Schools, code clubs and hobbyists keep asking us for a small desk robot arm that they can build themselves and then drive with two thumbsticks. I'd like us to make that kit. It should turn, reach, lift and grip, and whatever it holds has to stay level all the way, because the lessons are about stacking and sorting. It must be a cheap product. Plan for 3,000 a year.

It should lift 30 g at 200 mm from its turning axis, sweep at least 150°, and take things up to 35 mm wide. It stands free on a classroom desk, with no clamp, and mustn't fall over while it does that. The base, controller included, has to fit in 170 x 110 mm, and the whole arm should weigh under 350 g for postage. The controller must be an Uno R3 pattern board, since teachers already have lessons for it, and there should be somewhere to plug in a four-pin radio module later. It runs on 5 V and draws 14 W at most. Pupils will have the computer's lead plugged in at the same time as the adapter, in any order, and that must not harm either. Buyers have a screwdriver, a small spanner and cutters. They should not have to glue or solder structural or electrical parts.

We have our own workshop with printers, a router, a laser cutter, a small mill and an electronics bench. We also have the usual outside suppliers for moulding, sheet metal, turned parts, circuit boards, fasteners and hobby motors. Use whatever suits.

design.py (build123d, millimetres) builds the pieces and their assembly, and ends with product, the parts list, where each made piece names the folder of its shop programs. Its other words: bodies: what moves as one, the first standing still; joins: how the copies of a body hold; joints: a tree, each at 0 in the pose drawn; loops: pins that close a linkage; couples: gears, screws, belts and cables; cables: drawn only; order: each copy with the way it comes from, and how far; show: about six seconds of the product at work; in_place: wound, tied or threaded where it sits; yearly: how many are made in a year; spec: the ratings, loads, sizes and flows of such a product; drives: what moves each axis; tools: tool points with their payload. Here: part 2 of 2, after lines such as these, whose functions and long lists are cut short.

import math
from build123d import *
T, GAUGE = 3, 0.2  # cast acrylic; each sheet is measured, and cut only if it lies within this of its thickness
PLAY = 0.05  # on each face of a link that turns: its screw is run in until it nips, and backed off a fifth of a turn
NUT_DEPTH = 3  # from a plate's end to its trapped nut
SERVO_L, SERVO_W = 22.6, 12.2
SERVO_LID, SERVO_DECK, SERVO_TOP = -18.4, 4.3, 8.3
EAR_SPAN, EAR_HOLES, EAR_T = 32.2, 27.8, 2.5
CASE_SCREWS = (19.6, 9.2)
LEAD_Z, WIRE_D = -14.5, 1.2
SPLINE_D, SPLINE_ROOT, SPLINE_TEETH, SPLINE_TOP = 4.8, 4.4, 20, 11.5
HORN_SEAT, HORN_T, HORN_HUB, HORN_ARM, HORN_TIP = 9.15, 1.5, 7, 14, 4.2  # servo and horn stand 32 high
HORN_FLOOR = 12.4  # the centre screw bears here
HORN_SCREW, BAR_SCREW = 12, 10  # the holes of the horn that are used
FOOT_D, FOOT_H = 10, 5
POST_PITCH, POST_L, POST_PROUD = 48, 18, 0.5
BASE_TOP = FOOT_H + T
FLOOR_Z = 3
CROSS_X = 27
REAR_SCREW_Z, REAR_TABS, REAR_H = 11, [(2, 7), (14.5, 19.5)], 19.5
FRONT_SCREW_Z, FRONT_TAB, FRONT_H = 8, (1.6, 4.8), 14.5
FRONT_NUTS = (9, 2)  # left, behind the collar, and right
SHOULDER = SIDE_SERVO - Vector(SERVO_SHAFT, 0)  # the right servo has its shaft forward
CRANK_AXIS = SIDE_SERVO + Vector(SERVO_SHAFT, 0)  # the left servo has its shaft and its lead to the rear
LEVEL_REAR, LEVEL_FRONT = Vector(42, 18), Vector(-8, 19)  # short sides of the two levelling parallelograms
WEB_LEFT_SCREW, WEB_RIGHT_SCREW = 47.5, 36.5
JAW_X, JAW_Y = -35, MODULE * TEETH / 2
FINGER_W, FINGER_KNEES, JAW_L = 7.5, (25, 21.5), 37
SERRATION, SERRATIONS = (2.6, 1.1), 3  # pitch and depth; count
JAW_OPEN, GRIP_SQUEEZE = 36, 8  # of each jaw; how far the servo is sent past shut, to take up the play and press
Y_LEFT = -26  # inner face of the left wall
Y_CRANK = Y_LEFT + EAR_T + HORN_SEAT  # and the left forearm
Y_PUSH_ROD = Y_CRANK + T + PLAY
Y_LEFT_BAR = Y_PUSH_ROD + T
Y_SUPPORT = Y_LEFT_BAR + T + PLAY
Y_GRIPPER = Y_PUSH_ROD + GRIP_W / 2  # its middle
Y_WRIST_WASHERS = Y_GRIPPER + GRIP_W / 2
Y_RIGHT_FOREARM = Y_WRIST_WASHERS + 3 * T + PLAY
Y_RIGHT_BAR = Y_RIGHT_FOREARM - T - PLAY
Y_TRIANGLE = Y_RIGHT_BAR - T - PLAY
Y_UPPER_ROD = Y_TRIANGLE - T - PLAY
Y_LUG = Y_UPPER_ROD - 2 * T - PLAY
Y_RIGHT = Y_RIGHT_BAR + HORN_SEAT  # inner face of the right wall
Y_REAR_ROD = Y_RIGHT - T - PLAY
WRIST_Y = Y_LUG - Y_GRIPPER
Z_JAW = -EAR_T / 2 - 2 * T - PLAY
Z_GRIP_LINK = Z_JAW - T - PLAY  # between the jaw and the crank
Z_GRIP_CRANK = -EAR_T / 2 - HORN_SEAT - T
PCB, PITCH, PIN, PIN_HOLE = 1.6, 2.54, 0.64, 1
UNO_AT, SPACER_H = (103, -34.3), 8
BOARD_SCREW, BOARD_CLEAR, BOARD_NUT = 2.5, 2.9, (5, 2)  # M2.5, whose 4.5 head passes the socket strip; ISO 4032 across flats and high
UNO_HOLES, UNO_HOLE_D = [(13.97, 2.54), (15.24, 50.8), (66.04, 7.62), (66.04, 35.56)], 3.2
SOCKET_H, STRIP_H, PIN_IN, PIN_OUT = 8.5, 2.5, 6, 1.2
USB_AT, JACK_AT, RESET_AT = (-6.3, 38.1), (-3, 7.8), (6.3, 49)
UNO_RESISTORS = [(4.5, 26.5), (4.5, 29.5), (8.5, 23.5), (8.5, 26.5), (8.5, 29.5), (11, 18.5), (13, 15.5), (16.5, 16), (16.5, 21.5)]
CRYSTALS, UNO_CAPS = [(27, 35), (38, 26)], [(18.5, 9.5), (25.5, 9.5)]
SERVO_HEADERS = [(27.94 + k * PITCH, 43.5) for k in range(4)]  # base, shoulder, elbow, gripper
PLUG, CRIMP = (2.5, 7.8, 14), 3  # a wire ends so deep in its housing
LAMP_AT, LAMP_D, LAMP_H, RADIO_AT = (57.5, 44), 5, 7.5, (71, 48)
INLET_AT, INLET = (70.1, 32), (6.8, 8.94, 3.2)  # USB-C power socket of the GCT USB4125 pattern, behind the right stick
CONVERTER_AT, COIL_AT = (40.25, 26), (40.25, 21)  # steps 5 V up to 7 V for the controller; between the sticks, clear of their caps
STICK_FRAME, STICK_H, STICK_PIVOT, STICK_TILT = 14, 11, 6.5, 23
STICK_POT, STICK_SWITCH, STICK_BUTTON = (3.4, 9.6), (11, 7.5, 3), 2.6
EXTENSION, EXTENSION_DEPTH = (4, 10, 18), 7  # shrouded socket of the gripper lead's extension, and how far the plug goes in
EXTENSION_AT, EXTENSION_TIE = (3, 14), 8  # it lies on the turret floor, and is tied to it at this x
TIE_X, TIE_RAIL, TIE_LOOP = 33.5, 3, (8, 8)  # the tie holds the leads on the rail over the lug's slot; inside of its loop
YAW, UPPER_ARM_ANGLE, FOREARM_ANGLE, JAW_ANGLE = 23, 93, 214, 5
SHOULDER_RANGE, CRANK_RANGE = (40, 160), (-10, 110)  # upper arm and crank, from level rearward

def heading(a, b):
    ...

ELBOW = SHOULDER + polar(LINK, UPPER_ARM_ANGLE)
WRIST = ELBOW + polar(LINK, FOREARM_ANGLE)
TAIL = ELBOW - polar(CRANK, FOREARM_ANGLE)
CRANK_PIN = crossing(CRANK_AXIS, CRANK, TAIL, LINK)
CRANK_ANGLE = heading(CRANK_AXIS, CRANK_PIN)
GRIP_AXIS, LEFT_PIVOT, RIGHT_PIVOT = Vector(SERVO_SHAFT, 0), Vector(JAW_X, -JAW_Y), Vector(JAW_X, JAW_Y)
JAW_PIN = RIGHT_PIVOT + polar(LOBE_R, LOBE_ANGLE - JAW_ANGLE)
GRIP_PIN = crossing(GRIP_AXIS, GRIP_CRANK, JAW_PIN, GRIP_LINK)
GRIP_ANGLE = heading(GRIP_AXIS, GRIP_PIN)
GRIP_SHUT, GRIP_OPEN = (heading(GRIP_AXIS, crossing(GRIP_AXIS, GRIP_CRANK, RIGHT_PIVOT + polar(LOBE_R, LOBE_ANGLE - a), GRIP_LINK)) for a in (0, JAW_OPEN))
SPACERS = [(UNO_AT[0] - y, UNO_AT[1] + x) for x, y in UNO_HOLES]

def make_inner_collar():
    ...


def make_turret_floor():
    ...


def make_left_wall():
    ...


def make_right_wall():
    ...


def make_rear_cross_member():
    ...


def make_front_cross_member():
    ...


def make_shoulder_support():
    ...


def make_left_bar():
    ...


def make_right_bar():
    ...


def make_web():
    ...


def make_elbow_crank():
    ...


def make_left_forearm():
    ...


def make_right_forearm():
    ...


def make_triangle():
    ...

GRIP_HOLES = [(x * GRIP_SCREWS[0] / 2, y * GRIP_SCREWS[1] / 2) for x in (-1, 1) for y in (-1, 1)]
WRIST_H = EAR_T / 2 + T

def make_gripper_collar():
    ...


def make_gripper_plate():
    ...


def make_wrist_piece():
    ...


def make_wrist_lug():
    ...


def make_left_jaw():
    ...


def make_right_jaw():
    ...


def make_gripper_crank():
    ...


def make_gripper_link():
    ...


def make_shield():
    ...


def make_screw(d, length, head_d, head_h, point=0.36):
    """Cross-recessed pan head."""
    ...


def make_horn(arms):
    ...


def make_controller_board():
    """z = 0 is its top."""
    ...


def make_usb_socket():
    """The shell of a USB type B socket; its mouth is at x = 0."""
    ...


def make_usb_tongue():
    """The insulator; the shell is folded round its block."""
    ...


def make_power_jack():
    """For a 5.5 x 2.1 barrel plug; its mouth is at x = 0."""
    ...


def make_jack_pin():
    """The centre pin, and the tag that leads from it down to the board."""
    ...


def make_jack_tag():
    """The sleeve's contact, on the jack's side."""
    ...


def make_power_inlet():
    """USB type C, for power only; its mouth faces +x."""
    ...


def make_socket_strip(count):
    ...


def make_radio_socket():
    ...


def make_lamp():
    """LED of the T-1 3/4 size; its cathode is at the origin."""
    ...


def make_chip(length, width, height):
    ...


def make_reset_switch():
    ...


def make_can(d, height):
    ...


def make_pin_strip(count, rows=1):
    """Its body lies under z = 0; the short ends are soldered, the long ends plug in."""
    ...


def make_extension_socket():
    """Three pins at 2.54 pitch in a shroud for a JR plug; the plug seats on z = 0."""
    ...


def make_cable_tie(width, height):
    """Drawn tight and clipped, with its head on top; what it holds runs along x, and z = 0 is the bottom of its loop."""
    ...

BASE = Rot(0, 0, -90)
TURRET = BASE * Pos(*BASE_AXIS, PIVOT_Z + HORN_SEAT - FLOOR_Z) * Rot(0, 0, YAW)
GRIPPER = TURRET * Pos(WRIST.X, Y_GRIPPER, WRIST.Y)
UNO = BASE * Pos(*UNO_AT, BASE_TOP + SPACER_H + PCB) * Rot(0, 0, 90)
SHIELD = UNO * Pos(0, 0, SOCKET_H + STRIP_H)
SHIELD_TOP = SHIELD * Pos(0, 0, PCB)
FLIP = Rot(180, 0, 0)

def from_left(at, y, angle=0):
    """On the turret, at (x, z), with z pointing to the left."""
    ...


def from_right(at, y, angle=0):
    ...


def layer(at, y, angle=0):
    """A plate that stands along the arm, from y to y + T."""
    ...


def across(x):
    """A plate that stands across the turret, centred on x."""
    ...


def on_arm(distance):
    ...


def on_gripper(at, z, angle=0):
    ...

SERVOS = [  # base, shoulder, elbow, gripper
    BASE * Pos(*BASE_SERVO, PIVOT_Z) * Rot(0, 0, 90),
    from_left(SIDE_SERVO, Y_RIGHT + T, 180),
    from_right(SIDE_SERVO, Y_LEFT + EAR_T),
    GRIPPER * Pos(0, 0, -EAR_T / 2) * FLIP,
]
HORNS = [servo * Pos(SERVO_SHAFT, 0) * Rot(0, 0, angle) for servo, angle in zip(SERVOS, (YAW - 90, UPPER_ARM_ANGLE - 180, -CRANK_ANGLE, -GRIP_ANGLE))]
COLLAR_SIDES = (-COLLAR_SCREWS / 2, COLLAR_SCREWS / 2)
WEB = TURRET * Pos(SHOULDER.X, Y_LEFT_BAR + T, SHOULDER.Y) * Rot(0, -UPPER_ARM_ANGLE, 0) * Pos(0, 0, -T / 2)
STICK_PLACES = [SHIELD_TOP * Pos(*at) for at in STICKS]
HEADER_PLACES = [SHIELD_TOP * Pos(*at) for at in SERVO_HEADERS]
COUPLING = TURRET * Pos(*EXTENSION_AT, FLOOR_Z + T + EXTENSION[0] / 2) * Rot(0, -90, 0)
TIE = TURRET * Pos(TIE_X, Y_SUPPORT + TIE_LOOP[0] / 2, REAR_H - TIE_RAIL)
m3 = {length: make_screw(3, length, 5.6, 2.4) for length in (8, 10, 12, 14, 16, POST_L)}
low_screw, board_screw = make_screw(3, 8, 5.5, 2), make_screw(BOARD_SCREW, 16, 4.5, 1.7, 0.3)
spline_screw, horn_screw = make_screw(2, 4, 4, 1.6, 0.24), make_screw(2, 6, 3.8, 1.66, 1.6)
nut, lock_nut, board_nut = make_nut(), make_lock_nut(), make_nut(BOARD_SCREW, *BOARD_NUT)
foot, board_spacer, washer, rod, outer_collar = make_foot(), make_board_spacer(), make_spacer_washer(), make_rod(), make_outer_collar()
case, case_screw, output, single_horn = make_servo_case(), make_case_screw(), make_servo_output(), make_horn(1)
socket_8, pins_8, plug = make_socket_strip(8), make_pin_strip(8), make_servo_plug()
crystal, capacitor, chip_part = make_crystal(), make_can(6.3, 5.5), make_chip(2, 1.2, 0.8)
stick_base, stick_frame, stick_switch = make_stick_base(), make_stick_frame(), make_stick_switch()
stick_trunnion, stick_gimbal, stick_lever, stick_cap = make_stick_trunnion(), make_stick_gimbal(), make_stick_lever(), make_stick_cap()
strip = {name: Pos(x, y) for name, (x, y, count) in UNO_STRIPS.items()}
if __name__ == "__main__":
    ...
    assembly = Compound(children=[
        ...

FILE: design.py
        *[place * at * Pos(0, 0, SERVO_LID) * case_screw for place in SERVOS for at in GridLocations(*CASE_SCREWS, 2, 2)],  # Servo case screw
        *[place * output for place in HORNS],  # Servo output
        HORNS[0] * make_horn(4),  # Cross horn-1
        HORNS[1] * make_horn(2),  # Double horn-1
        *[place * single_horn for place in HORNS[2:]],  # Single horn
        *[place * Pos(0, 0, HORN_FLOOR) * spline_screw for place in HORNS],  # Spline screw
        *[HORNS[k] * Pos(x, 0, HORN_SEAT) * FLIP * horn_screw for k, x in ((0, -HORN_SCREW), (0, HORN_SCREW), (2, HORN_SCREW))],  # Horn screw
        HORNS[3] * Pos(HORN_SCREW, 0, HORN_SEAT) * FLIP * make_screw(2, 5, 3.8, 1.66, 0.24),  # Short horn screw-1
        HORNS[1] * Pos(BAR_SCREW, 0, HORN_SEAT) * FLIP * make_screw(2, 8, 3.8, 1.66, 1.6),  # Long horn screw-1
        *[place * Pos(0, 0, -EAR_T - T) * outer_collar for place in SERVOS[:2]],  # Outer collar
        SERVOS[2] * make_inner_collar(),  # Inner collar-1
        *[place * Pos(0, y, -EAR_T - T) * FLIP * m3[10] for place in SERVOS[1:3] for y in COLLAR_SIDES],  # Forming screw M3x10

        TURRET * Pos(0, 0, FLOOR_Z) * make_turret_floor(),  # Turret floor-1
        layer((0, 0), Y_LEFT - T) * make_left_wall(),  # Left wall-1
        layer((0, 0), Y_RIGHT) * make_right_wall(),  # Right wall-1
        layer((0, 0), Y_SUPPORT) * make_shoulder_support(),  # Shoulder support-1
        across(CROSS_X) * make_rear_cross_member(),  # Rear cross member-1
        across(-CROSS_X) * make_front_cross_member(),  # Front cross member-1
        from_left((CROSS_X, REAR_SCREW_Z), Y_LEFT - T) * m3[10],  # Screw M3x10-1
        from_right((CROSS_X, REAR_SCREW_Z), Y_RIGHT + T) * m3[12],  # Screw M3x12-1
        from_left((-CROSS_X, FRONT_SCREW_Z), Y_LEFT - T) * m3[16],  # Screw M3x16-1
        from_right((-CROSS_X, FRONT_SCREW_Z), Y_RIGHT + T) * m3[8],  # Screw M3x8-1
        from_right((CROSS_X, REAR_SCREW_Z), Y_LEFT + NUT_DEPTH) * nut,  # Nut-5
        from_left((CROSS_X, REAR_SCREW_Z), Y_RIGHT - NUT_DEPTH) * nut,  # Nut-6
        from_right((-CROSS_X, FRONT_SCREW_Z), Y_LEFT + FRONT_NUTS[0]) * nut,  # Nut-7
        from_left((-CROSS_X, FRONT_SCREW_Z), Y_RIGHT - FRONT_NUTS[1]) * nut,  # Nut-8

        layer(SHOULDER, Y_LEFT_BAR, UPPER_ARM_ANGLE) * make_left_bar(),  # Left bar-1
        layer(SHOULDER, Y_RIGHT_BAR, UPPER_ARM_ANGLE) * make_right_bar(),  # Right bar-1
        WEB * make_web(),  # Web-1
        from_left(SHOULDER, Y_LEFT_BAR - PLAY) * m3[8],  # Forming screw M3x8-1
        from_left(on_arm(WEB_LEFT_SCREW), Y_LEFT_BAR) * m3[12],  # Screw M3x12-2
        from_right(on_arm(WEB_RIGHT_SCREW), Y_RIGHT_BAR + T) * m3[12],  # Screw M3x12-3
        from_right(on_arm(WEB_LEFT_SCREW), Y_LEFT_BAR + T + NUT_DEPTH, UPPER_ARM_ANGLE + 90) * nut,  # Nut-9
        from_left(on_arm(WEB_RIGHT_SCREW), Y_RIGHT_BAR - NUT_DEPTH, UPPER_ARM_ANGLE + 90) * nut,  # Nut-10

        layer(CRANK_AXIS, Y_CRANK, CRANK_ANGLE) * make_elbow_crank(),  # Elbow crank-1
        layer(CRANK_PIN, Y_PUSH_ROD, heading(CRANK_PIN, TAIL)) * rod,  # Rod-1
        layer(ELBOW, Y_CRANK, FOREARM_ANGLE) * make_left_forearm(),  # Left forearm-1
        layer(ELBOW, Y_RIGHT_FOREARM, FOREARM_ANGLE) * make_right_forearm(),  # Right forearm-1
        from_right(CRANK_PIN, Y_PUSH_ROD + T + PLAY) * low_screw,  # Low forming screw M3x8-1
        from_right(TAIL, Y_PUSH_ROD + T + PLAY) * m3[8],  # Forming screw M3x8-2
        from_left(ELBOW, Y_CRANK - PLAY) * m3[12],  # Forming screw M3x12-1
        from_right(ELBOW, Y_RIGHT_FOREARM + T + PLAY) * m3[12],  # Forming screw M3x12-2
        layer(ELBOW, Y_PUSH_ROD) * washer,  # Spacer washer-1

        layer(ELBOW, Y_TRIANGLE) * make_triangle(),  # Triangle-1
        layer(SHOULDER + LEVEL_REAR, Y_REAR_ROD, UPPER_ARM_ANGLE) * rod,  # Rod-2
        layer(ELBOW + LEVEL_FRONT, Y_UPPER_ROD, FOREARM_ANGLE) * rod,  # Rod-3
        from_left(SHOULDER + LEVEL_REAR, Y_REAR_ROD - PLAY) * m3[8],  # Forming screw M3x8-3
        from_left(ELBOW + LEVEL_FRONT, Y_UPPER_ROD - PLAY) * m3[8],  # Forming screw M3x8-4
        from_right(ELBOW + LEVEL_REAR, Y_REAR_ROD + T + PLAY) * m3[14],  # Forming screw M3x14-1
        from_right(WRIST + LEVEL_FRONT, Y_UPPER_ROD + T + PLAY) * m3[10],  # Forming screw M3x10-5
        *[layer(ELBOW + LEVEL_REAR, Y_TRIANGLE + k * (T + PLAY)) * washer for k in (1, 2)],  # Spacer washer
        layer(WRIST + LEVEL_FRONT, Y_LUG + T) * washer,  # Spacer washer-4

        GRIPPER * Pos(0, 0, WRIST_H) * FLIP * make_gripper_collar(),  # Gripper collar-1
        GRIPPER * Pos(0, 0, -WRIST_H) * make_gripper_plate(),  # Gripper plate-1
        layer(WRIST, Y_GRIPPER - WRIST_Y - T) * make_wrist_piece(),  # Wrist piece-1
        layer(WRIST, Y_LUG) * make_wrist_lug(),  # Wrist lug-1
        *[GRIPPER * Pos(*at, WRIST_H) * m3[10] for at in GRIP_HOLES],  # Forming screw M3x10
        from_left(WRIST, Y_CRANK - PLAY) * m3[10],  # Forming screw M3x10-10
        from_right(WRIST, Y_RIGHT_FOREARM + T + PLAY) * m3[18],  # Forming screw M3x18-1
        *[layer(WRIST, Y_WRIST_WASHERS + k * T) * washer for k in range(3)],  # Spacer washer
        on_gripper(LEFT_PIVOT, Z_JAW, JAW_ANGLE) * make_left_jaw(),  # Left jaw-1
        on_gripper(RIGHT_PIVOT, Z_JAW, -JAW_ANGLE) * make_right_jaw(),  # Right jaw-1
        *[on_gripper(at, Z_JAW - PLAY) * FLIP * m3[8] for at in (LEFT_PIVOT, RIGHT_PIVOT)],  # Forming screw M3x8
        HORNS[3] * Pos(0, 0, HORN_SEAT) * make_gripper_crank(),  # Gripper crank-1
        on_gripper(GRIP_PIN, Z_GRIP_LINK, heading(GRIP_PIN, JAW_PIN)) * make_gripper_link(),  # Gripper link-1
        on_gripper(GRIP_PIN, Z_GRIP_CRANK - PLAY) * FLIP * low_screw,  # Low forming screw M3x8-2
        on_gripper(JAW_PIN, Z_JAW + T + PLAY) * m3[8],  # Forming screw M3x8-7

        *[SERVOS[0] * Pos(0, y, T) * m3[16] for y in COLLAR_SIDES],  # Screw M3x16
        *[SERVOS[0] * Pos(0, y, -EAR_T - T) * FLIP * lock_nut for y in COLLAR_SIDES],  # Lock nut
        *[BASE * Pos(*at, BASE_TOP) * Rot(0, 0, 30) * board_spacer for at in SPACERS],  # Board spacer
        *[UNO * Pos(*at) * board_screw for at in UNO_HOLES],  # Board screw
        *[BASE * Pos(*at, FOOT_H) * Rot(0, 0, 30) * FLIP * board_nut for at in SPACERS],  # Board nut
        UNO * make_controller_board(),  # Controller board-1
        UNO * Pos(*USB_AT) * make_usb_socket(),  # Controller USB socket-1
        UNO * Pos(*USB_AT) * make_usb_tongue(),  # Controller USB tongue-1
        UNO * Pos(*JACK_AT) * make_power_jack(),  # Controller power jack-1
        UNO * Pos(*JACK_AT) * make_jack_pin(),  # Controller jack pin-1
        UNO * Pos(*JACK_AT) * make_jack_tag(),  # Controller jack tag-1
        UNO * strip["analog"] * make_socket_strip(6),  # Controller socket 6-1
        *[UNO * strip[name] * socket_8 for name in ("power", "low")],  # Controller socket 8
        UNO * strip["high"] * make_socket_strip(10),  # Controller socket 10-1
        UNO * Pos(*RESET_AT) * make_reset_switch(),  # Controller reset switch-1
        UNO * Pos(*RESET_AT, 2) * make_can(3.4, 3),  # Controller reset button-1
        UNO * Pos(50, 22) * make_chip(7, 7, 1.2),  # Controller processor-1
        UNO * Pos(17.5, 29) * make_chip(10, 4, 1.6),  # Controller USB bridge-1
        UNO * Pos(7, 17.5) * make_chip(3.6, 6.5, 1.7),  # Controller regulator-1
        *[UNO * Pos(*at) * crystal for at in CRYSTALS],  # Controller crystal
        *[UNO * Pos(*at) * capacitor for at in UNO_CAPS],  # Controller capacitor
        *[UNO * Pos(*at) * chip_part for at in UNO_RESISTORS],  # Controller resistor

        SHIELD * make_shield(),  # Shield-1
        SHIELD * strip["analog"] * make_pin_strip(6),  # Pin strip 6-1
        *[SHIELD * strip[name] * pins_8 for name in ("power", "low")],  # Pin strip 8
        SHIELD * strip["high"] * make_pin_strip(10),  # Pin strip 10-1
        HEADER_PLACES[0] * Pos(0, PITCH) * FLIP * make_pin_strip(len(SERVO_HEADERS), rows=3),  # Servo header-1
        SHIELD_TOP * Pos(*LAMP_AT) * make_lamp(),  # Lamp-1
        SHIELD_TOP * Pos(*RADIO_AT) * Rot(0, 0, -90) * make_radio_socket(),  # Radio socket-1
        SHIELD_TOP * Pos(*INLET_AT) * make_power_inlet(),  # Power inlet-1
        SHIELD_TOP * Pos(*CONVERTER_AT) * make_chip(2.9, 1.6, 1.1),  # Converter chip-1
        SHIELD_TOP * Pos(*COIL_AT) * make_chip(4, 4, 1.8),  # Converter coil-1
        *[place * Pos(0, 0, STRIP_H) * plug for place in HEADER_PLACES],  # Servo plug
        COUPLING * plug,  # Servo plug-5
        COUPLING * make_extension_socket(),  # Extension socket-1
        TIE * make_cable_tie(*TIE_LOOP),  # Cable tie-1
        TURRET * Pos(EXTENSION_TIE, EXTENSION_AT[1], FLOOR_Z) * make_cable_tie(EXTENSION[1], T + EXTENSION[0]),  # Socket tie-1
        *[place * stick_base for place in STICK_PLACES],  # Stick base
        *[place * stick_frame for place in STICK_PLACES],  # Stick frame
        *[place * Pos(0, -(STICK_FRAME + STICK_SWITCH[1]) / 2, STICK_SWITCH[2]) * stick_switch for place in STICK_PLACES],  # Stick switch
        *[place * stick_trunnion for place in STICK_PLACES],  # Stick trunnion
        *[place * stick_gimbal for place in STICK_PLACES],  # Stick gimbal
        *[place * stick_lever for place in STICK_PLACES],  # Stick lever
        *[place * stick_cap for place in STICK_PLACES],  # Stick cap
    ])


# ================================================================ product
def named(piece, *numbers):
    return [f"{piece}-{n}" for n in numbers]


def point(place, x=0, y=0, z=0):
    return list((place * Pos(x, y, z)).position)


def way(place, x, y, z):
    return list((place * Pos(x, y, z)).position - place.position)


UPWARD, DOWNWARD = [0, 0, 1], [0, 0, -1]
LEFT, RIGHT, FRONT, REAR = way(TURRET, 0, -1, 0), way(TURRET, 0, 1, 0), way(TURRET, -1, 0, 0), way(TURRET, 1, 0, 0)
SMOKED = "#48260c smoked acrylic"
CUT = [
    "Base plate", "Pivot plate", "Outer collar", "Inner collar", "Turret floor", "Left wall", "Right wall", "Front cross member", "Rear cross member",
    "Shoulder support", "Left bar", "Right bar", "Web", "Elbow crank", "Rod", "Left forearm", "Right forearm", "Triangle", "Spacer washer",
    "Gripper collar", "Gripper plate", "Wrist piece", "Wrist lug", "Left jaw", "Right jaw", "Gripper crank", "Gripper link",
]
SERVO = "SG90 micro servo 9 g, 5 V, 0.18 N m at stall, 0.65 A, lead 300 to 350 mm"
CONTROLLER = "Uno R3 controller board, ATmega328P, 5 V"
STICK = "thumbstick, two 10k potentiometers, centring spring and push switch"


def bought(name, finish, material, grams, **more):
    return {"bought": name, "finish": finish, "material": material, "grams": grams, **more}


def thread(male, d, pitch, z0, z1):
    return [{"male": male, "d": d, "pitch": pitch, "from": [0, 0, z0], "to": [0, 0, z1]}]


def forming_screw(length, forming, head="pan head"):
    """A blunt machine screw with one thread; the part that cuts its way in the acrylic is listed apart from the part that takes a nut"""
    threads = thread(True, 3, -0.5, forming - length, -length) + (thread(True, 3, 0.5, 0, forming - length) if forming < length else [])
    return bought(f"M3x{length} {head} machine screw, cross recess", "zinc steel", "steel", round(0.38 + 0.045 * length, 2), threads=threads)


def servo(n):
    return [f"Servo case-{n}", f"Servo output-{n}", *named("Servo case screw", *range(4 * n - 3, 4 * n + 1))]


def hinge(name, on, moves, place, axis, **more):
    return {"name": name, "type": "hinge", "on": on, "moves": moves, "at": point(place), "axis": axis, **more}


def loop(a, b, place, axis):
    return {"between": [a, b], "at": point(place), "axis": axis}


def put(copies, side, travel=20):
    return {"put": [copies] if isinstance(copies, str) else copies, "from": side, "travel": travel}


def group(name, first, *steps):
    return {"group": name, "steps": [{"put": [first] if isinstance(first, str) else first}, *steps]}


CONTROLLER_PARTS = [
    "Controller board-1", "Controller USB socket-1", "Controller power jack-1", "Controller socket 6-1", *named("Controller socket 8", 1, 2), "Controller socket 10-1",
    "Controller reset switch-1", "Controller reset button-1", "Controller processor-1", "Controller USB bridge-1", "Controller regulator-1",
    *named("Controller crystal", 1, 2), *named("Controller capacitor", 1, 2), *named("Controller resistor", *range(1, len(UNO_RESISTORS) + 1)),
    "Controller USB tongue-1", "Controller jack pin-1", "Controller jack tag-1",
]
PIN_STRIPS = ["Pin strip 6-1", "Pin strip 8-1", "Pin strip 8-2", "Pin strip 10-1"]
SHIELD_PARTS = ["Servo header-1", "Lamp-1", "Radio socket-1", "Power inlet-1", "Converter chip-1", "Converter coil-1"]
WIRES = ("#5a2416 plastic", "#dc2c1c plastic", "#fa9c1e plastic")  # ground, supply, signal


def via(body, *places, side=None):
    """Stations of a lead, as drawn, in the coordinates of the base or else of the turret; side is the way from its ground to its signal wire."""
    frame = BASE if body == "base" else TURRET
    return [(body, Vector(point(frame, *at)), None, side and Vector(way(frame, *side)), WIRE_D) for at in places]


def tied(lane, sense):
    """A lead passes the tie on edge, rearward (1) or forward (-1)."""
    return [("turret", Vector(point(TIE, 0, (lane + 0.5) * WIRE_D, TIE_RAIL + 2 * WIRE_D)), Vector(way(TIE, sense, 0, 0)), Vector(UPWARD), WIRE_D)]


def mouth(n, body, hand):
    """A lead leaves its servo's case."""
    return [(body, Vector(point(SERVOS[n], SERVO_L / 2 - 1.5, 0, LEAD_Z)), Vector(way(SERVOS[n], 1, 0, 0)), Vector(way(SERVOS[n], 0, hand, 0)), WIRE_D)]


def crimped(body, place, top):
    """The wires spread to the pitch of a housing's three ways, and run down its axis from the given height."""
    return [(body, Vector(point(place, z=z)), Vector(way(place, 0, 0, -1)), Vector(way(place, 0, 1, 0)), PITCH) for z in (top, top - CRIMP)]


def plugged(n):
    return crimped("base", HEADER_PLACES[n], STRIP_H + PLUG[2])


def lead(*routes):
    """Three wires side by side."""
    stations = [station for route in routes for station in route]
    wires, side = [[] for _ in WIRES], None
    for k, (on, at, along, turned, pitch) in enumerate(stations):
        along = along or (stations[k + 1][1] - at).normalized() + (at - stations[k - 1][1]).normalized()
        along, side = along.normalized(), turned or side
        side = (side - along * side.dot(along)).normalized()
        for place, wire in enumerate(wires, -1):
            wire.append([on, list(at + side * place * pitch), list(along)])
    return [{"d": WIRE_D, "finish": finish, "through": wire} for finish, wire in zip(WIRES, wires)]

# From the tie to its plug each turret lead hangs in a loop of 90 mm or more; the base needs 85 at the ends of its range.
# What is left over lies in the turret, to the right of the shoulder support; the elbow crank swings on its left.
CABLES = [
    *lead(
        mouth(0, "base", 1),
        via("base", (-2, 13, 7), (6, 17, 11), (15, 14, 11)), via("base", (26, 13, 12), (37, 12, 12), side=(0, 0, -1)),
        via("base", (45, 6, 17)), via("base", (47, -4, 30), (43, -8, 43), side=(0, -1, 0)), via("base", (50, -8, 54), (54, -7, 54)), plugged(0),
    ),
    *lead(
        mouth(1, "turret", -1),
        via("turret", (-31, 45, 20), (-31, 44, 12), (-22, 41, 6), (5, 38, 4), (28, 38, 2)), via("turret", (38, 25, 4), (42, 12, 11), (40, 1, 18), side=(0, 0, 1)),
        tied(0, -1), via("turret", (24, 0, 22), (19, 8, 23), (12, 10, 24), (9, 5, 24), (14, 0, 23), (23, 2, 23)), tied(-1, 1),
        via("turret", (40, -3, 22), (47, -3, 15)), via("base", (44, 14, 27), (44, 8, 26), (44, -1, 36), (41, -2, 41), (44, -3, 53), (54, -4, 55)), plugged(1),
    ),
    *lead(
        mouth(2, "turret", 1),
        via("turret", (0, -42, 23), (-4, -50, 22), (-13, -51, 18), side=(0, 0, -1)), via("turret", (-16, -54, 11), (-10, -58, -3), side=(-1, -0.5, 0)),
        via("turret", (-5, -62, -11), side=(0, -1, 0.5)), via("turret", (5, -63, -14), (25, -60, 4), (41, -45, 12), side=(0, 0, 1)), via("turret", (45, -28, 18), (42, -11, 20)),
        tied(-2, -1), via("turret", (23, -2, 23), (12, -2, 23), (7, 5, 23), (11, 12, 23), (20, 9, 23), (27, 2, 22)), tied(1, 1),
        via("turret", (42, 2, 23), (50, 2, 15)), via("base", (41, 21, 26), (45, 17, 19), (47, 9, 23), (48, 3, 38), (46, 1, 54), (53, 0, 56)), plugged(2),
    ),
    *lead(
        mouth(3, "hand", 1),
        via("hand", (-76, 2, 76)), via("forearm", (-69, 2, 91), side=(-0.7, -1, 0)), via("triangle", (-47, 2, 120), (-25, 2, 128), side=(0, -1, 0)),
        via("upper arm", (-3, 2, 98), (2, 4, 62)), via("turret", (-3, 12, 26), (-16, 14, 19), (-18, 14, 13), side=(0, -1, 0)),
        crimped("turret", COUPLING, PLUG[2]),
    ),
    *lead(
        crimped("turret", COUPLING, EXTENSION_DEPTH - EXTENSION[2] + CRIMP),
        via("turret", (20, 15, 12), (20, 18, 18), (15, 17, 27), (19, 12, 32)), via("turret", (26, 5, 25), side=(0, 0, 1)), tied(2, 1),
        via("turret", (43, 5, 25), (52, 9, 15), side=(1, 0, 1)), via("base", (46, 30, 31), (47, 22, 29), (50, 14, 36), (52, 10, 54), (54, 4, 55)), plugged(3),
    ),
]
product = {
    "name": "Acrylic four-servo desk robot arm with thumbstick shield",
    "yearly": 3000,
    # Screws that cut their own thread hold on the 3 mm of one sheet, half of what plastics usually get: that strips at about 400 N,
    # and the arm puts under 30 N on any of them. They are run in, not tightened hard; those of the collars get a quarter turn past contact.
    "pieces": {
        **{name: {"folder": name.lower().replace(" ", "_"), "material": "acrylic", "finish": SMOKED} for name in CUT},
        "Shield": {"folder": "shield", "material": "FR4", "finish": "#0a5cc0 solder mask"},
        **{f"Forming screw M3x{length}": forming_screw(length, length) for length in (8, 10, 12, 14, 18)},
        "Low forming screw M3x8": forming_screw(8, 8, "low pan head (JIS B 1111)"),
        "Post screw": forming_screw(POST_L, T + POST_PROUD),
        **{f"Screw M3x{length}": {"bought": f"ISO7045 M3x{length}"} for length in (8, 10, 12, 16)},
        "Nut": {"bought": "ISO4032 M3"},
        "Lock nut": {"bought": "ISO10511 M3"},
        "Board screw": bought("M2.5x16 low pan head (JIS B 1111) machine screw, cross recess", "zinc steel", "steel", 0.65, threads=thread(True, BOARD_SCREW, 0.45, 0, -16)),
        "Board nut": {"bought": "ISO4032 M2.5"},
        "Spline screw": {"bought": "ISO7045 M2x4"},
        "Horn screw": {"bought": "TAPPING 2x6"},
        "Long horn screw": {"bought": "TAPPING 2x8"},
        "Short horn screw": bought("2x5 pan head screw for plastics, blunt end", "zinc steel", "steel", 0.2, threads=thread(True, 2, -0.6, 0, -5)),
        "Foot": {"bought": f"FOOT {FOOT_D}x{FOOT_H}", "finish": "clear"},
        "Board spacer": bought("hexagon spacer M2.5 x 8, nylon, tapped through", "white plastic", "PA6", 0.15, threads=thread(False, BOARD_SCREW, 0.45, 0, SPACER_H)),
        "Servo case": bought(SERVO, "#1c24c4 plastic", "PC", 8.4),
        "Servo case screw": bought(SERVO, "zinc steel", "steel", 0.02),
        "Servo output": bought(SERVO, "white plastic", "acetal (POM)", 0.4, threads=thread(False, 2, 0.4, SPLINE_TOP, SPLINE_TOP - 5)),
        "Cross horn": bought("four-armed horn, 20-tooth 4.8 mm spline", "white plastic", "PA6", 0.45),
        "Double horn": bought("two-armed horn, 20-tooth 4.8 mm spline", "white plastic", "PA6", 0.4),
        "Single horn": bought("one-armed horn, 20-tooth 4.8 mm spline", "white plastic", "PA6", 0.3),
        "Servo plug": bought("JR plug, 3 ways, 2.54 mm, 3 A, crimped to its lead", "black plastic", "PA6", 0.4),
        "Extension socket": bought("servo extension lead, 150 mm, 3 A, with its shrouded socket", "black plastic", "PA6", 0.6),
        **{name: bought("cable tie 3.6 x 100, nylon", "black plastic", "PA6", 0.15) for name in ("Cable tie", "Socket tie")},
        "Controller board": bought(CONTROLLER, "#0c2560 paint", "FR4", 13),
        "Controller USB socket": bought(CONTROLLER, "nickel", "steel", 2.4),
        "Controller USB tongue": bought(CONTROLLER, "white plastic", "PA6", 1),
        "Controller power jack": bought(CONTROLLER, "#2a2d36 plastic", "PA6", 1.1),
        "Controller jack pin": bought(CONTROLLER, "nickel", "brass", 0.4),
        "Controller jack tag": bought(CONTROLLER, "tin", "brass", 0.05),
        **{f"Controller socket {n}": bought(CONTROLLER, "#2a2d36 plastic", "PA6", n / 10) for n in (6, 8, 10)},
        "Controller reset switch": bought(CONTROLLER, "nickel", "steel", 0.2),
        "Controller reset button": bought(CONTROLLER, "#c03a30 plastic", "PA6", 0.02),
        **{f"Controller {name}": bought(CONTROLLER, "black plastic", "epoxy", 0.15) for name in ("processor", "USB bridge", "regulator")},
        "Controller crystal": bought(CONTROLLER, "nickel", "steel", 0.5),
        "Controller capacitor": bought(CONTROLLER, "aluminium", "aluminium", 0.3),
        "Controller resistor": bought(CONTROLLER, "#a89880 plastic", "ceramic", 0.01),
        **{f"Pin strip {n}": bought(f"pin header 1 x {n}, 2.54 mm, 3 A", "tin", "brass", n / 15) for n in (6, 8, 10)},
        "Servo header": bought("pin header 3 x 4, 2.54 mm, 3 A", "black plastic", "brass", 0.8),
        "Lamp": bought("LED 5 mm, white, clear lens, 20 mA", "clear", "epoxy", 0.3),
        "Radio socket": bought("socket strip 1 x 4, 2.54 mm, 3 A", "black plastic", "PA6", 0.4),
        "Power inlet": bought("USB-C socket, 6 pins, for power only, 5 V 3 A", "nickel", "steel", 0.6),
        "Converter chip": bought("step-up converter chip, SOT-23-6, for an output diode, set to 7 V", "black plastic", "epoxy", 0.02),
        "Converter coil": bought("shielded coil 4 x 4 x 1.8 mm, 10 uH, 1 A", "black plastic", "ceramic", 0.12),
        "Stick base": bought(STICK, "#e4e6dc plastic", "PA6", 1.6),
        "Stick frame": bought(STICK, "tin", "steel", 2.6),
        "Stick switch": bought(STICK, "black plastic", "PA6", 0.2),
        "Stick trunnion": bought(STICK, "white plastic", "acetal (POM)", 0.05),
        "Stick gimbal": bought(STICK, "white plastic", "acetal (POM)", 0.6),
        "Stick lever": bought(STICK, "black plastic", "acetal (POM)", 0.5),
        "Stick cap": bought("thumbstick cap, 26 mm, for a 4 mm lever", "#383b48 plastic", "ABS", 2.4),
    },
    "bodies": {
        "base": ["Base plate-1"],
        "turret": [
            "Turret floor-1", "Left wall-1", "Right wall-1", "Shoulder support-1", "Front cross member-1", "Rear cross member-1", "Outer collar-2", "Inner collar-1",
            "Servo output-1", "Cross horn-1", "Spline screw-1", *named("Horn screw", 1, 2), *named("Servo case", 2, 3), *named("Servo case screw", *range(5, 13)),
            *named("Forming screw M3x10", 1, 2, 3, 4), *named("Forming screw M3x8", 1, 3), "Screw M3x8-1", "Screw M3x10-1", "Screw M3x12-1", "Screw M3x16-1", *named("Nut", 5, 6, 7, 8),
            "Servo plug-5", "Extension socket-1", "Cable tie-1", "Socket tie-1",
        ],
        "upper arm": [
            "Left bar-1", "Right bar-1", "Web-1", "Servo output-2", "Double horn-1", "Spline screw-2", "Long horn screw-1",
            *named("Screw M3x12", 2, 3), "Forming screw M3x12-1", *named("Nut", 9, 10), "Spacer washer-1",
        ],
        "crank": ["Elbow crank-1", "Servo output-3", "Single horn-1", "Spline screw-3", "Horn screw-3", "Low forming screw M3x8-1"],
        "push rod": ["Rod-1"],
        "forearm": ["Left forearm-1", "Forming screw M3x8-2"],
        "right forearm": ["Right forearm-1"],
        "rear rod": ["Rod-2"],
        "triangle": ["Triangle-1", "Forming screw M3x8-4", "Forming screw M3x12-2", "Forming screw M3x14-1", *named("Spacer washer", 2, 3)],
        "upper rod": ["Rod-3"],
        "hand": [
            "Gripper collar-1", "Gripper plate-1", "Wrist piece-1", "Wrist lug-1", "Servo case-4", *named("Servo case screw", *range(13, 17)),
            *named("Forming screw M3x10", *range(5, 11)), "Forming screw M3x18-1", *named("Forming screw M3x8", 5, 6), *named("Spacer washer", 4, 5, 6, 7),
        ],
        "gripper crank": ["Gripper crank-1", "Servo output-4", "Single horn-2", "Spline screw-4", "Short horn screw-1"],
        "gripper link": ["Gripper link-1", "Low forming screw M3x8-2", "Forming screw M3x8-7"],
        "right jaw": ["Right jaw-1"],
        "left jaw": ["Left jaw-1"],
        "left gimbal": ["Stick gimbal-1"],
        "right gimbal": ["Stick gimbal-2"],
        "left stick": ["Stick lever-1", "Stick cap-1"],
        "right stick": ["Stick lever-2", "Stick cap-2"],
    },
    "joins": [
        *[[copy, "Controller board-1", "solder"] for copy in CONTROLLER_PARTS[1:] if "button" not in copy and "tongue" not in copy],
        ["Controller reset button-1", "Controller reset switch-1", "crimp"],  # it is captive under the switch's cover and can be pushed
        *[[copy, "Base plate-1", "glue"] for copy in named("Foot", 1, 2, 3, 4)],  # self-adhesive
        *[[copy, "Shield-1", "solder"] for copy in PIN_STRIPS + SHIELD_PARTS + named("Stick base", 1, 2)],
        # Strips and plugs hold by their spring contacts and pull off by hand
        *[[copy, copy.replace("Pin strip", "Controller socket"), "press"] for copy in PIN_STRIPS],
        *[[f"Servo plug-{n}", "Servo header-1", "press"] for n in (1, 2, 3, 4)],
        ["Servo plug-5", "Extension socket-1", "press"],
        ["Cable tie-1", "Shoulder support-1", "tie"],
        *[["Socket tie-1", copy, "tie"] for copy in ("Turret floor-1", "Extension socket-1")],
        *[[f"Stick cap-{n}", f"Stick lever-{n}", "press"] for n in (1, 2)],
    ],
    "joints": [
        hinge("base", "base", "turret", TURRET, UPWARD, range=[-90 - YAW, 90 - YAW]),
        # Shoulder and elbow share one five-bar and have no stops, so the controller's program limits them together: the crank trails the upper arm by 30 to 110 degrees
        # (by 45 or more while the upper arm leans back), and the gripper stays above the table. The push rod then stands 35 to 135 degrees to the forearm's tail, and no links meet.
        hinge("shoulder", "turret", "upper arm", layer(SHOULDER, Y_RIGHT_BAR), LEFT, range=[end - UPPER_ARM_ANGLE for end in SHOULDER_RANGE]),
        hinge("elbow", "turret", "crank", layer(CRANK_AXIS, Y_CRANK), LEFT, range=[end - CRANK_ANGLE for end in CRANK_RANGE], after={"shoulder": 22}),
        hinge("forearm pivot", "upper arm", "forearm", layer(ELBOW, Y_CRANK), LEFT),
        hinge("push rod pivot", "crank", "push rod", layer(CRANK_PIN, Y_CRANK), LEFT),
        hinge("rear rod pivot", "turret", "rear rod", layer(SHOULDER + LEVEL_REAR, Y_REAR_ROD), LEFT),
        hinge("triangle pivot", "upper arm", "triangle", layer(ELBOW, Y_RIGHT_BAR), LEFT),
        hinge("right forearm pivot", "triangle", "right forearm", layer(ELBOW, Y_RIGHT_FOREARM), LEFT),
        hinge("upper rod pivot", "triangle", "upper rod", layer(ELBOW + LEVEL_FRONT, Y_UPPER_ROD), LEFT),
        hinge("wrist", "forearm", "hand", layer(WRIST, Y_CRANK), LEFT),
        # The jaws open 46 mm, and close with 1.7 to 2.5 N at stall. They meet 8 degrees before the end of the range, and the servo stalls against them or the work.
        hinge("gripper", "hand", "gripper crank", HORNS[3] * Pos(0, 0, HORN_SEAT), DOWNWARD, range=[GRIP_ANGLE - GRIP_SHUT - GRIP_SQUEEZE, GRIP_ANGLE - GRIP_OPEN]),
        hinge("gripper link pivot", "gripper crank", "gripper link", on_gripper(GRIP_PIN, Z_GRIP_LINK), UPWARD),
        hinge("right jaw", "hand", "right jaw", on_gripper(RIGHT_PIVOT, Z_JAW), UPWARD),
        hinge("left jaw", "hand", "left jaw", on_gripper(LEFT_PIVOT, Z_JAW), UPWARD),
        # A thumb holds a stick over, and the spring inside the bought unit centres it
        *[
            hinge(f"{side} stick {name}", on.format(side), moves.format(side), place * Pos(0, 0, STICK_PIVOT), axis, range=[-STICK_TILT, STICK_TILT], holds_by="hand")
            for side, place in zip(("left", "right"), STICK_PLACES)
            for name, on, moves, axis in (("push", "base", "{} gimbal", [-1, 0, 0]), ("swing", "{} gimbal", "{} stick", [0, -1, 0]))
        ],
    ],
    "loops": [
        loop("push rod", "forearm", layer(TAIL, Y_CRANK), LEFT),
        loop("rear rod", "triangle", layer(ELBOW + LEVEL_REAR, Y_REAR_ROD), LEFT),
        loop("upper rod", "hand", layer(WRIST + LEVEL_FRONT, Y_UPPER_ROD), LEFT),
        loop("right forearm", "hand", layer(WRIST, Y_RIGHT_FOREARM), LEFT),
        loop("gripper link", "right jaw", on_gripper(JAW_PIN, Z_JAW), UPWARD),
    ],
    "couples": [{"follows": "left jaw", "drive": "right jaw", "ratio": -1, "between": ["Left jaw-1", "Right jaw-1"]}],
    # The servo is sold with its stall torque and its speed without load; half of stall is taken as rated
    "drives": [
        {"joint": joint, "by": [f"Servo case-{n}", f"Servo output-{n}"], "rated": 0.09, "peak": 0.18, "speed": 500, "brake": False}
        for n, joint in enumerate(("base", "shoulder", "elbow", "gripper"), 1)
    ],
    # Standing free, it carries this load all round to its working reach of 200 mm (centre of mass 43 mm aside, rims of the feet 54). At its full 233 mm
    # only 4 mm is left square to the base, so the program keeps it within 50 degrees of straight ahead there. Empty, it stands in any pose.
    "tools": [{"on": "Gripper plate-1", "at": point(GRIPPER, JAW_X - JAW_L + SERRATION[0], 0, Z_JAW + T / 2), "payload_kg": 0.03}],
    # Rails: 5 V, 3 A for the servos and the lamp, from a USB-C adapter at the shield's own inlet through a resettable fuse (2.8 A with all servos stalled, the converter's share included).
    # 7 V for the controller's VIN pin, from that rail through the step-up converter; at 7 V the controller shuts off its USB supply, so nothing flows back to the computer.
    # 5 V, 0.1 A for controller, sticks and radio, from the controller's own regulator, or without the adapter from its USB-B socket or barrel jack.
    # The converter's output diode keeps these off the servos and the inlet, so the adapter alone powers the servos, in whichever order the leads go in.
    # The fuse, and the diode, capacitors and resistors of the converter, are not drawn.
    # Each servo holds its own driver and potentiometer (0.2 A running, 0.65 A stalled) and has one three-wire lead (26 AWG) to the shield:
    # base on D12, shoulder on D11, elbow on D10, gripper on D9 by an extension. The sticks go to A0 to A3 and their switches to A4 and A5, through the pin strips.
    # There are no brakes, fans or stop button: the arm is stopped by pulling the adapter's plug.
    "cables": CABLES,
    "order": [
        {"put": ["Base plate-1"]},
        put(named("Foot", 1, 2, 3, 4), DOWNWARD),
        put(named("Nut", 1, 2, 3, 4), UPWARD),
        group("pivot", "Pivot plate-1", put(servo(1), DOWNWARD), put("Outer collar-1", DOWNWARD), put(named("Screw M3x16", 2, 3), UPWARD), put(named("Lock nut", 1, 2), DOWNWARD)),
        put("@pivot", UPWARD, 30),  # on to two 11.5 mm setting blocks, which give its height and level, and come out once the posts are in
        *[put(copy, DOWNWARD, 25) for copy in named("Post screw", 1, 2, 3, 4)],  # one at a time, through its nut and into the plate; then the nut is nipped down

        group("crank", "Elbow crank-1", put("Single horn-1", RIGHT), put("Horn screw-3", LEFT), put("Rod-1", RIGHT), put("Low forming screw M3x8-1", RIGHT)),
        group("left side", "Left wall-1", put(servo(3), RIGHT), put("Inner collar-1", RIGHT), put(named("Forming screw M3x10", 3, 4), LEFT), put("@crank", RIGHT), put("Spline screw-3", RIGHT)),
        group("right bar", "Right bar-1", put("Double horn-1", LEFT), put("Long horn screw-1", RIGHT)),
        group(
            "right side", "Right wall-1", put(servo(2), RIGHT), put("Outer collar-2", RIGHT), put(named("Forming screw M3x10", 1, 2), RIGHT),
            put("@right bar", LEFT), put("Spline screw-2", LEFT), put("Rod-2", LEFT), put("Forming screw M3x8-3", LEFT),
        ),
        group(
            "support", "Shoulder support-1", put("Left bar-1", LEFT), put("Forming screw M3x8-1", LEFT),
            put("Web-1", RIGHT), put(named("Nut", 9, 10), way(WEB, 0, 0, 1)), put("Screw M3x12-2", LEFT),
        ),
        group(
            "turret", "Turret floor-1", put("Cross horn-1", UPWARD), put(named("Horn screw", 1, 2), DOWNWARD), put("@support", UPWARD),
            put("Front cross member-1", FRONT), put("Rear cross member-1", REAR), put(named("Nut", 5, 6), REAR), put(named("Nut", 7, 8), FRONT),
            put("@left side", LEFT, 30), put(["Screw M3x10-1", "Screw M3x16-1"], LEFT),
            put("@right side", RIGHT, 30), put(["Screw M3x12-1", "Screw M3x8-1", "Screw M3x12-3"], RIGHT),
            put("Extension socket-1", UPWARD), {"put": ["Socket tie-1"], "in_place": "tied"},
        ),
        put("@turret", UPWARD),
        put("Spline screw-1", UPWARD, 30),

        put("Spacer washer-1", LEFT), put("Left forearm-1", LEFT), put("Forming screw M3x12-1", LEFT), put("Forming screw M3x8-2", RIGHT),
        group("triangle", "Triangle-1", put("Rod-3", LEFT), put("Forming screw M3x8-4", LEFT)),
        put("@triangle", UPWARD, 30), put("Right forearm-1", RIGHT), put("Forming screw M3x12-2", RIGHT),
        *[put(copy, UPWARD) for copy in named("Spacer washer", 2, 3)], put("Forming screw M3x14-1", RIGHT),

        group("gripper crank", "Gripper crank-1", put("Single horn-2", DOWNWARD), put("Short horn screw-1", UPWARD), put("Gripper link-1", UPWARD), put("Low forming screw M3x8-2", DOWNWARD)),
        group(
            "gripper", "Gripper collar-1",
            {"put": ["Wrist lug-1"], "path": [way(TURRET, 0, -4.5, 0), way(TURRET, 2, 0, 0), way(TURRET, 0, 0, -30)]},
            put("Wrist piece-1", DOWNWARD), put(servo(4), DOWNWARD, 25), put("Gripper plate-1", DOWNWARD), put(named("Forming screw M3x10", 6, 7, 8, 9), UPWARD),
            put("Left jaw-1", DOWNWARD), put("Right jaw-1", DOWNWARD), put(named("Forming screw M3x8", 5, 6), DOWNWARD),
            put("@gripper crank", DOWNWARD), put("Spline screw-4", DOWNWARD), put("Forming screw M3x8-7", UPWARD),
        ),
        put("@gripper", FRONT, 50), put("Forming screw M3x10-10", LEFT),
        *[put(copy, FRONT) for copy in named("Spacer washer", 5, 6, 7)], put("Forming screw M3x18-1", RIGHT, 25),
        put("Spacer washer-4", UPWARD), put("Forming screw M3x10-5", RIGHT),

        group("controller", CONTROLLER_PARTS, put(named("Board screw", 1, 2, 3, 4), UPWARD), put(named("Board spacer", 1, 2, 3, 4), DOWNWARD)),
        put("@controller", UPWARD), put(named("Board nut", 1, 2, 3, 4), DOWNWARD),
        group(
            "shield", "Shield-1", put(PIN_STRIPS, DOWNWARD), put(SHIELD_PARTS, UPWARD),
            *[put([f"Stick {part}-{n}" for part in ("base", "frame", "switch", "trunnion", "gimbal", "lever")], UPWARD) for n in (1, 2)], put(named("Stick cap", 1, 2), UPWARD),
        ),
        put("@shield", UPWARD),
        *[put(copy, UPWARD) for copy in named("Servo plug", 1, 2, 3, 4)],
        put("Servo plug-5", FRONT, 8),
        {"put": ["Cable tie-1"], "in_place": "tied"},
    ],
    "show": [
        {"move": {"base": -55, "gripper": 22, "left stick swing": 15}, "seconds": 1.2},
        {"move": {"shoulder": 51, "elbow": 42, "left stick swing": 0, "left stick push": 15}, "seconds": 1.1},
        {"move": {"gripper": 4, "left stick push": 0, "right stick swing": 15}, "seconds": 0.5},
        {"move": {"shoulder": -5, "elbow": -25, "right stick swing": 0, "right stick push": -15}, "seconds": 1},
        {"move": {"base": 35, "right stick push": 0, "left stick swing": -15}, "seconds": 1.2},
        {"move": {"shoulder": 51, "elbow": 42, "left stick swing": 0, "left stick push": 15}, "seconds": 1},
        {"move": {"gripper": 22, "left stick push": 0, "right stick swing": -15}, "seconds": 0.5},
        {"move": {"base": 0, "shoulder": 0, "elbow": 0, "gripper": 0, "right stick swing": 0}, "seconds": 1.2},
    ],
    "spec": {"grams": 298, "volts": 5, "watts": 14},
}
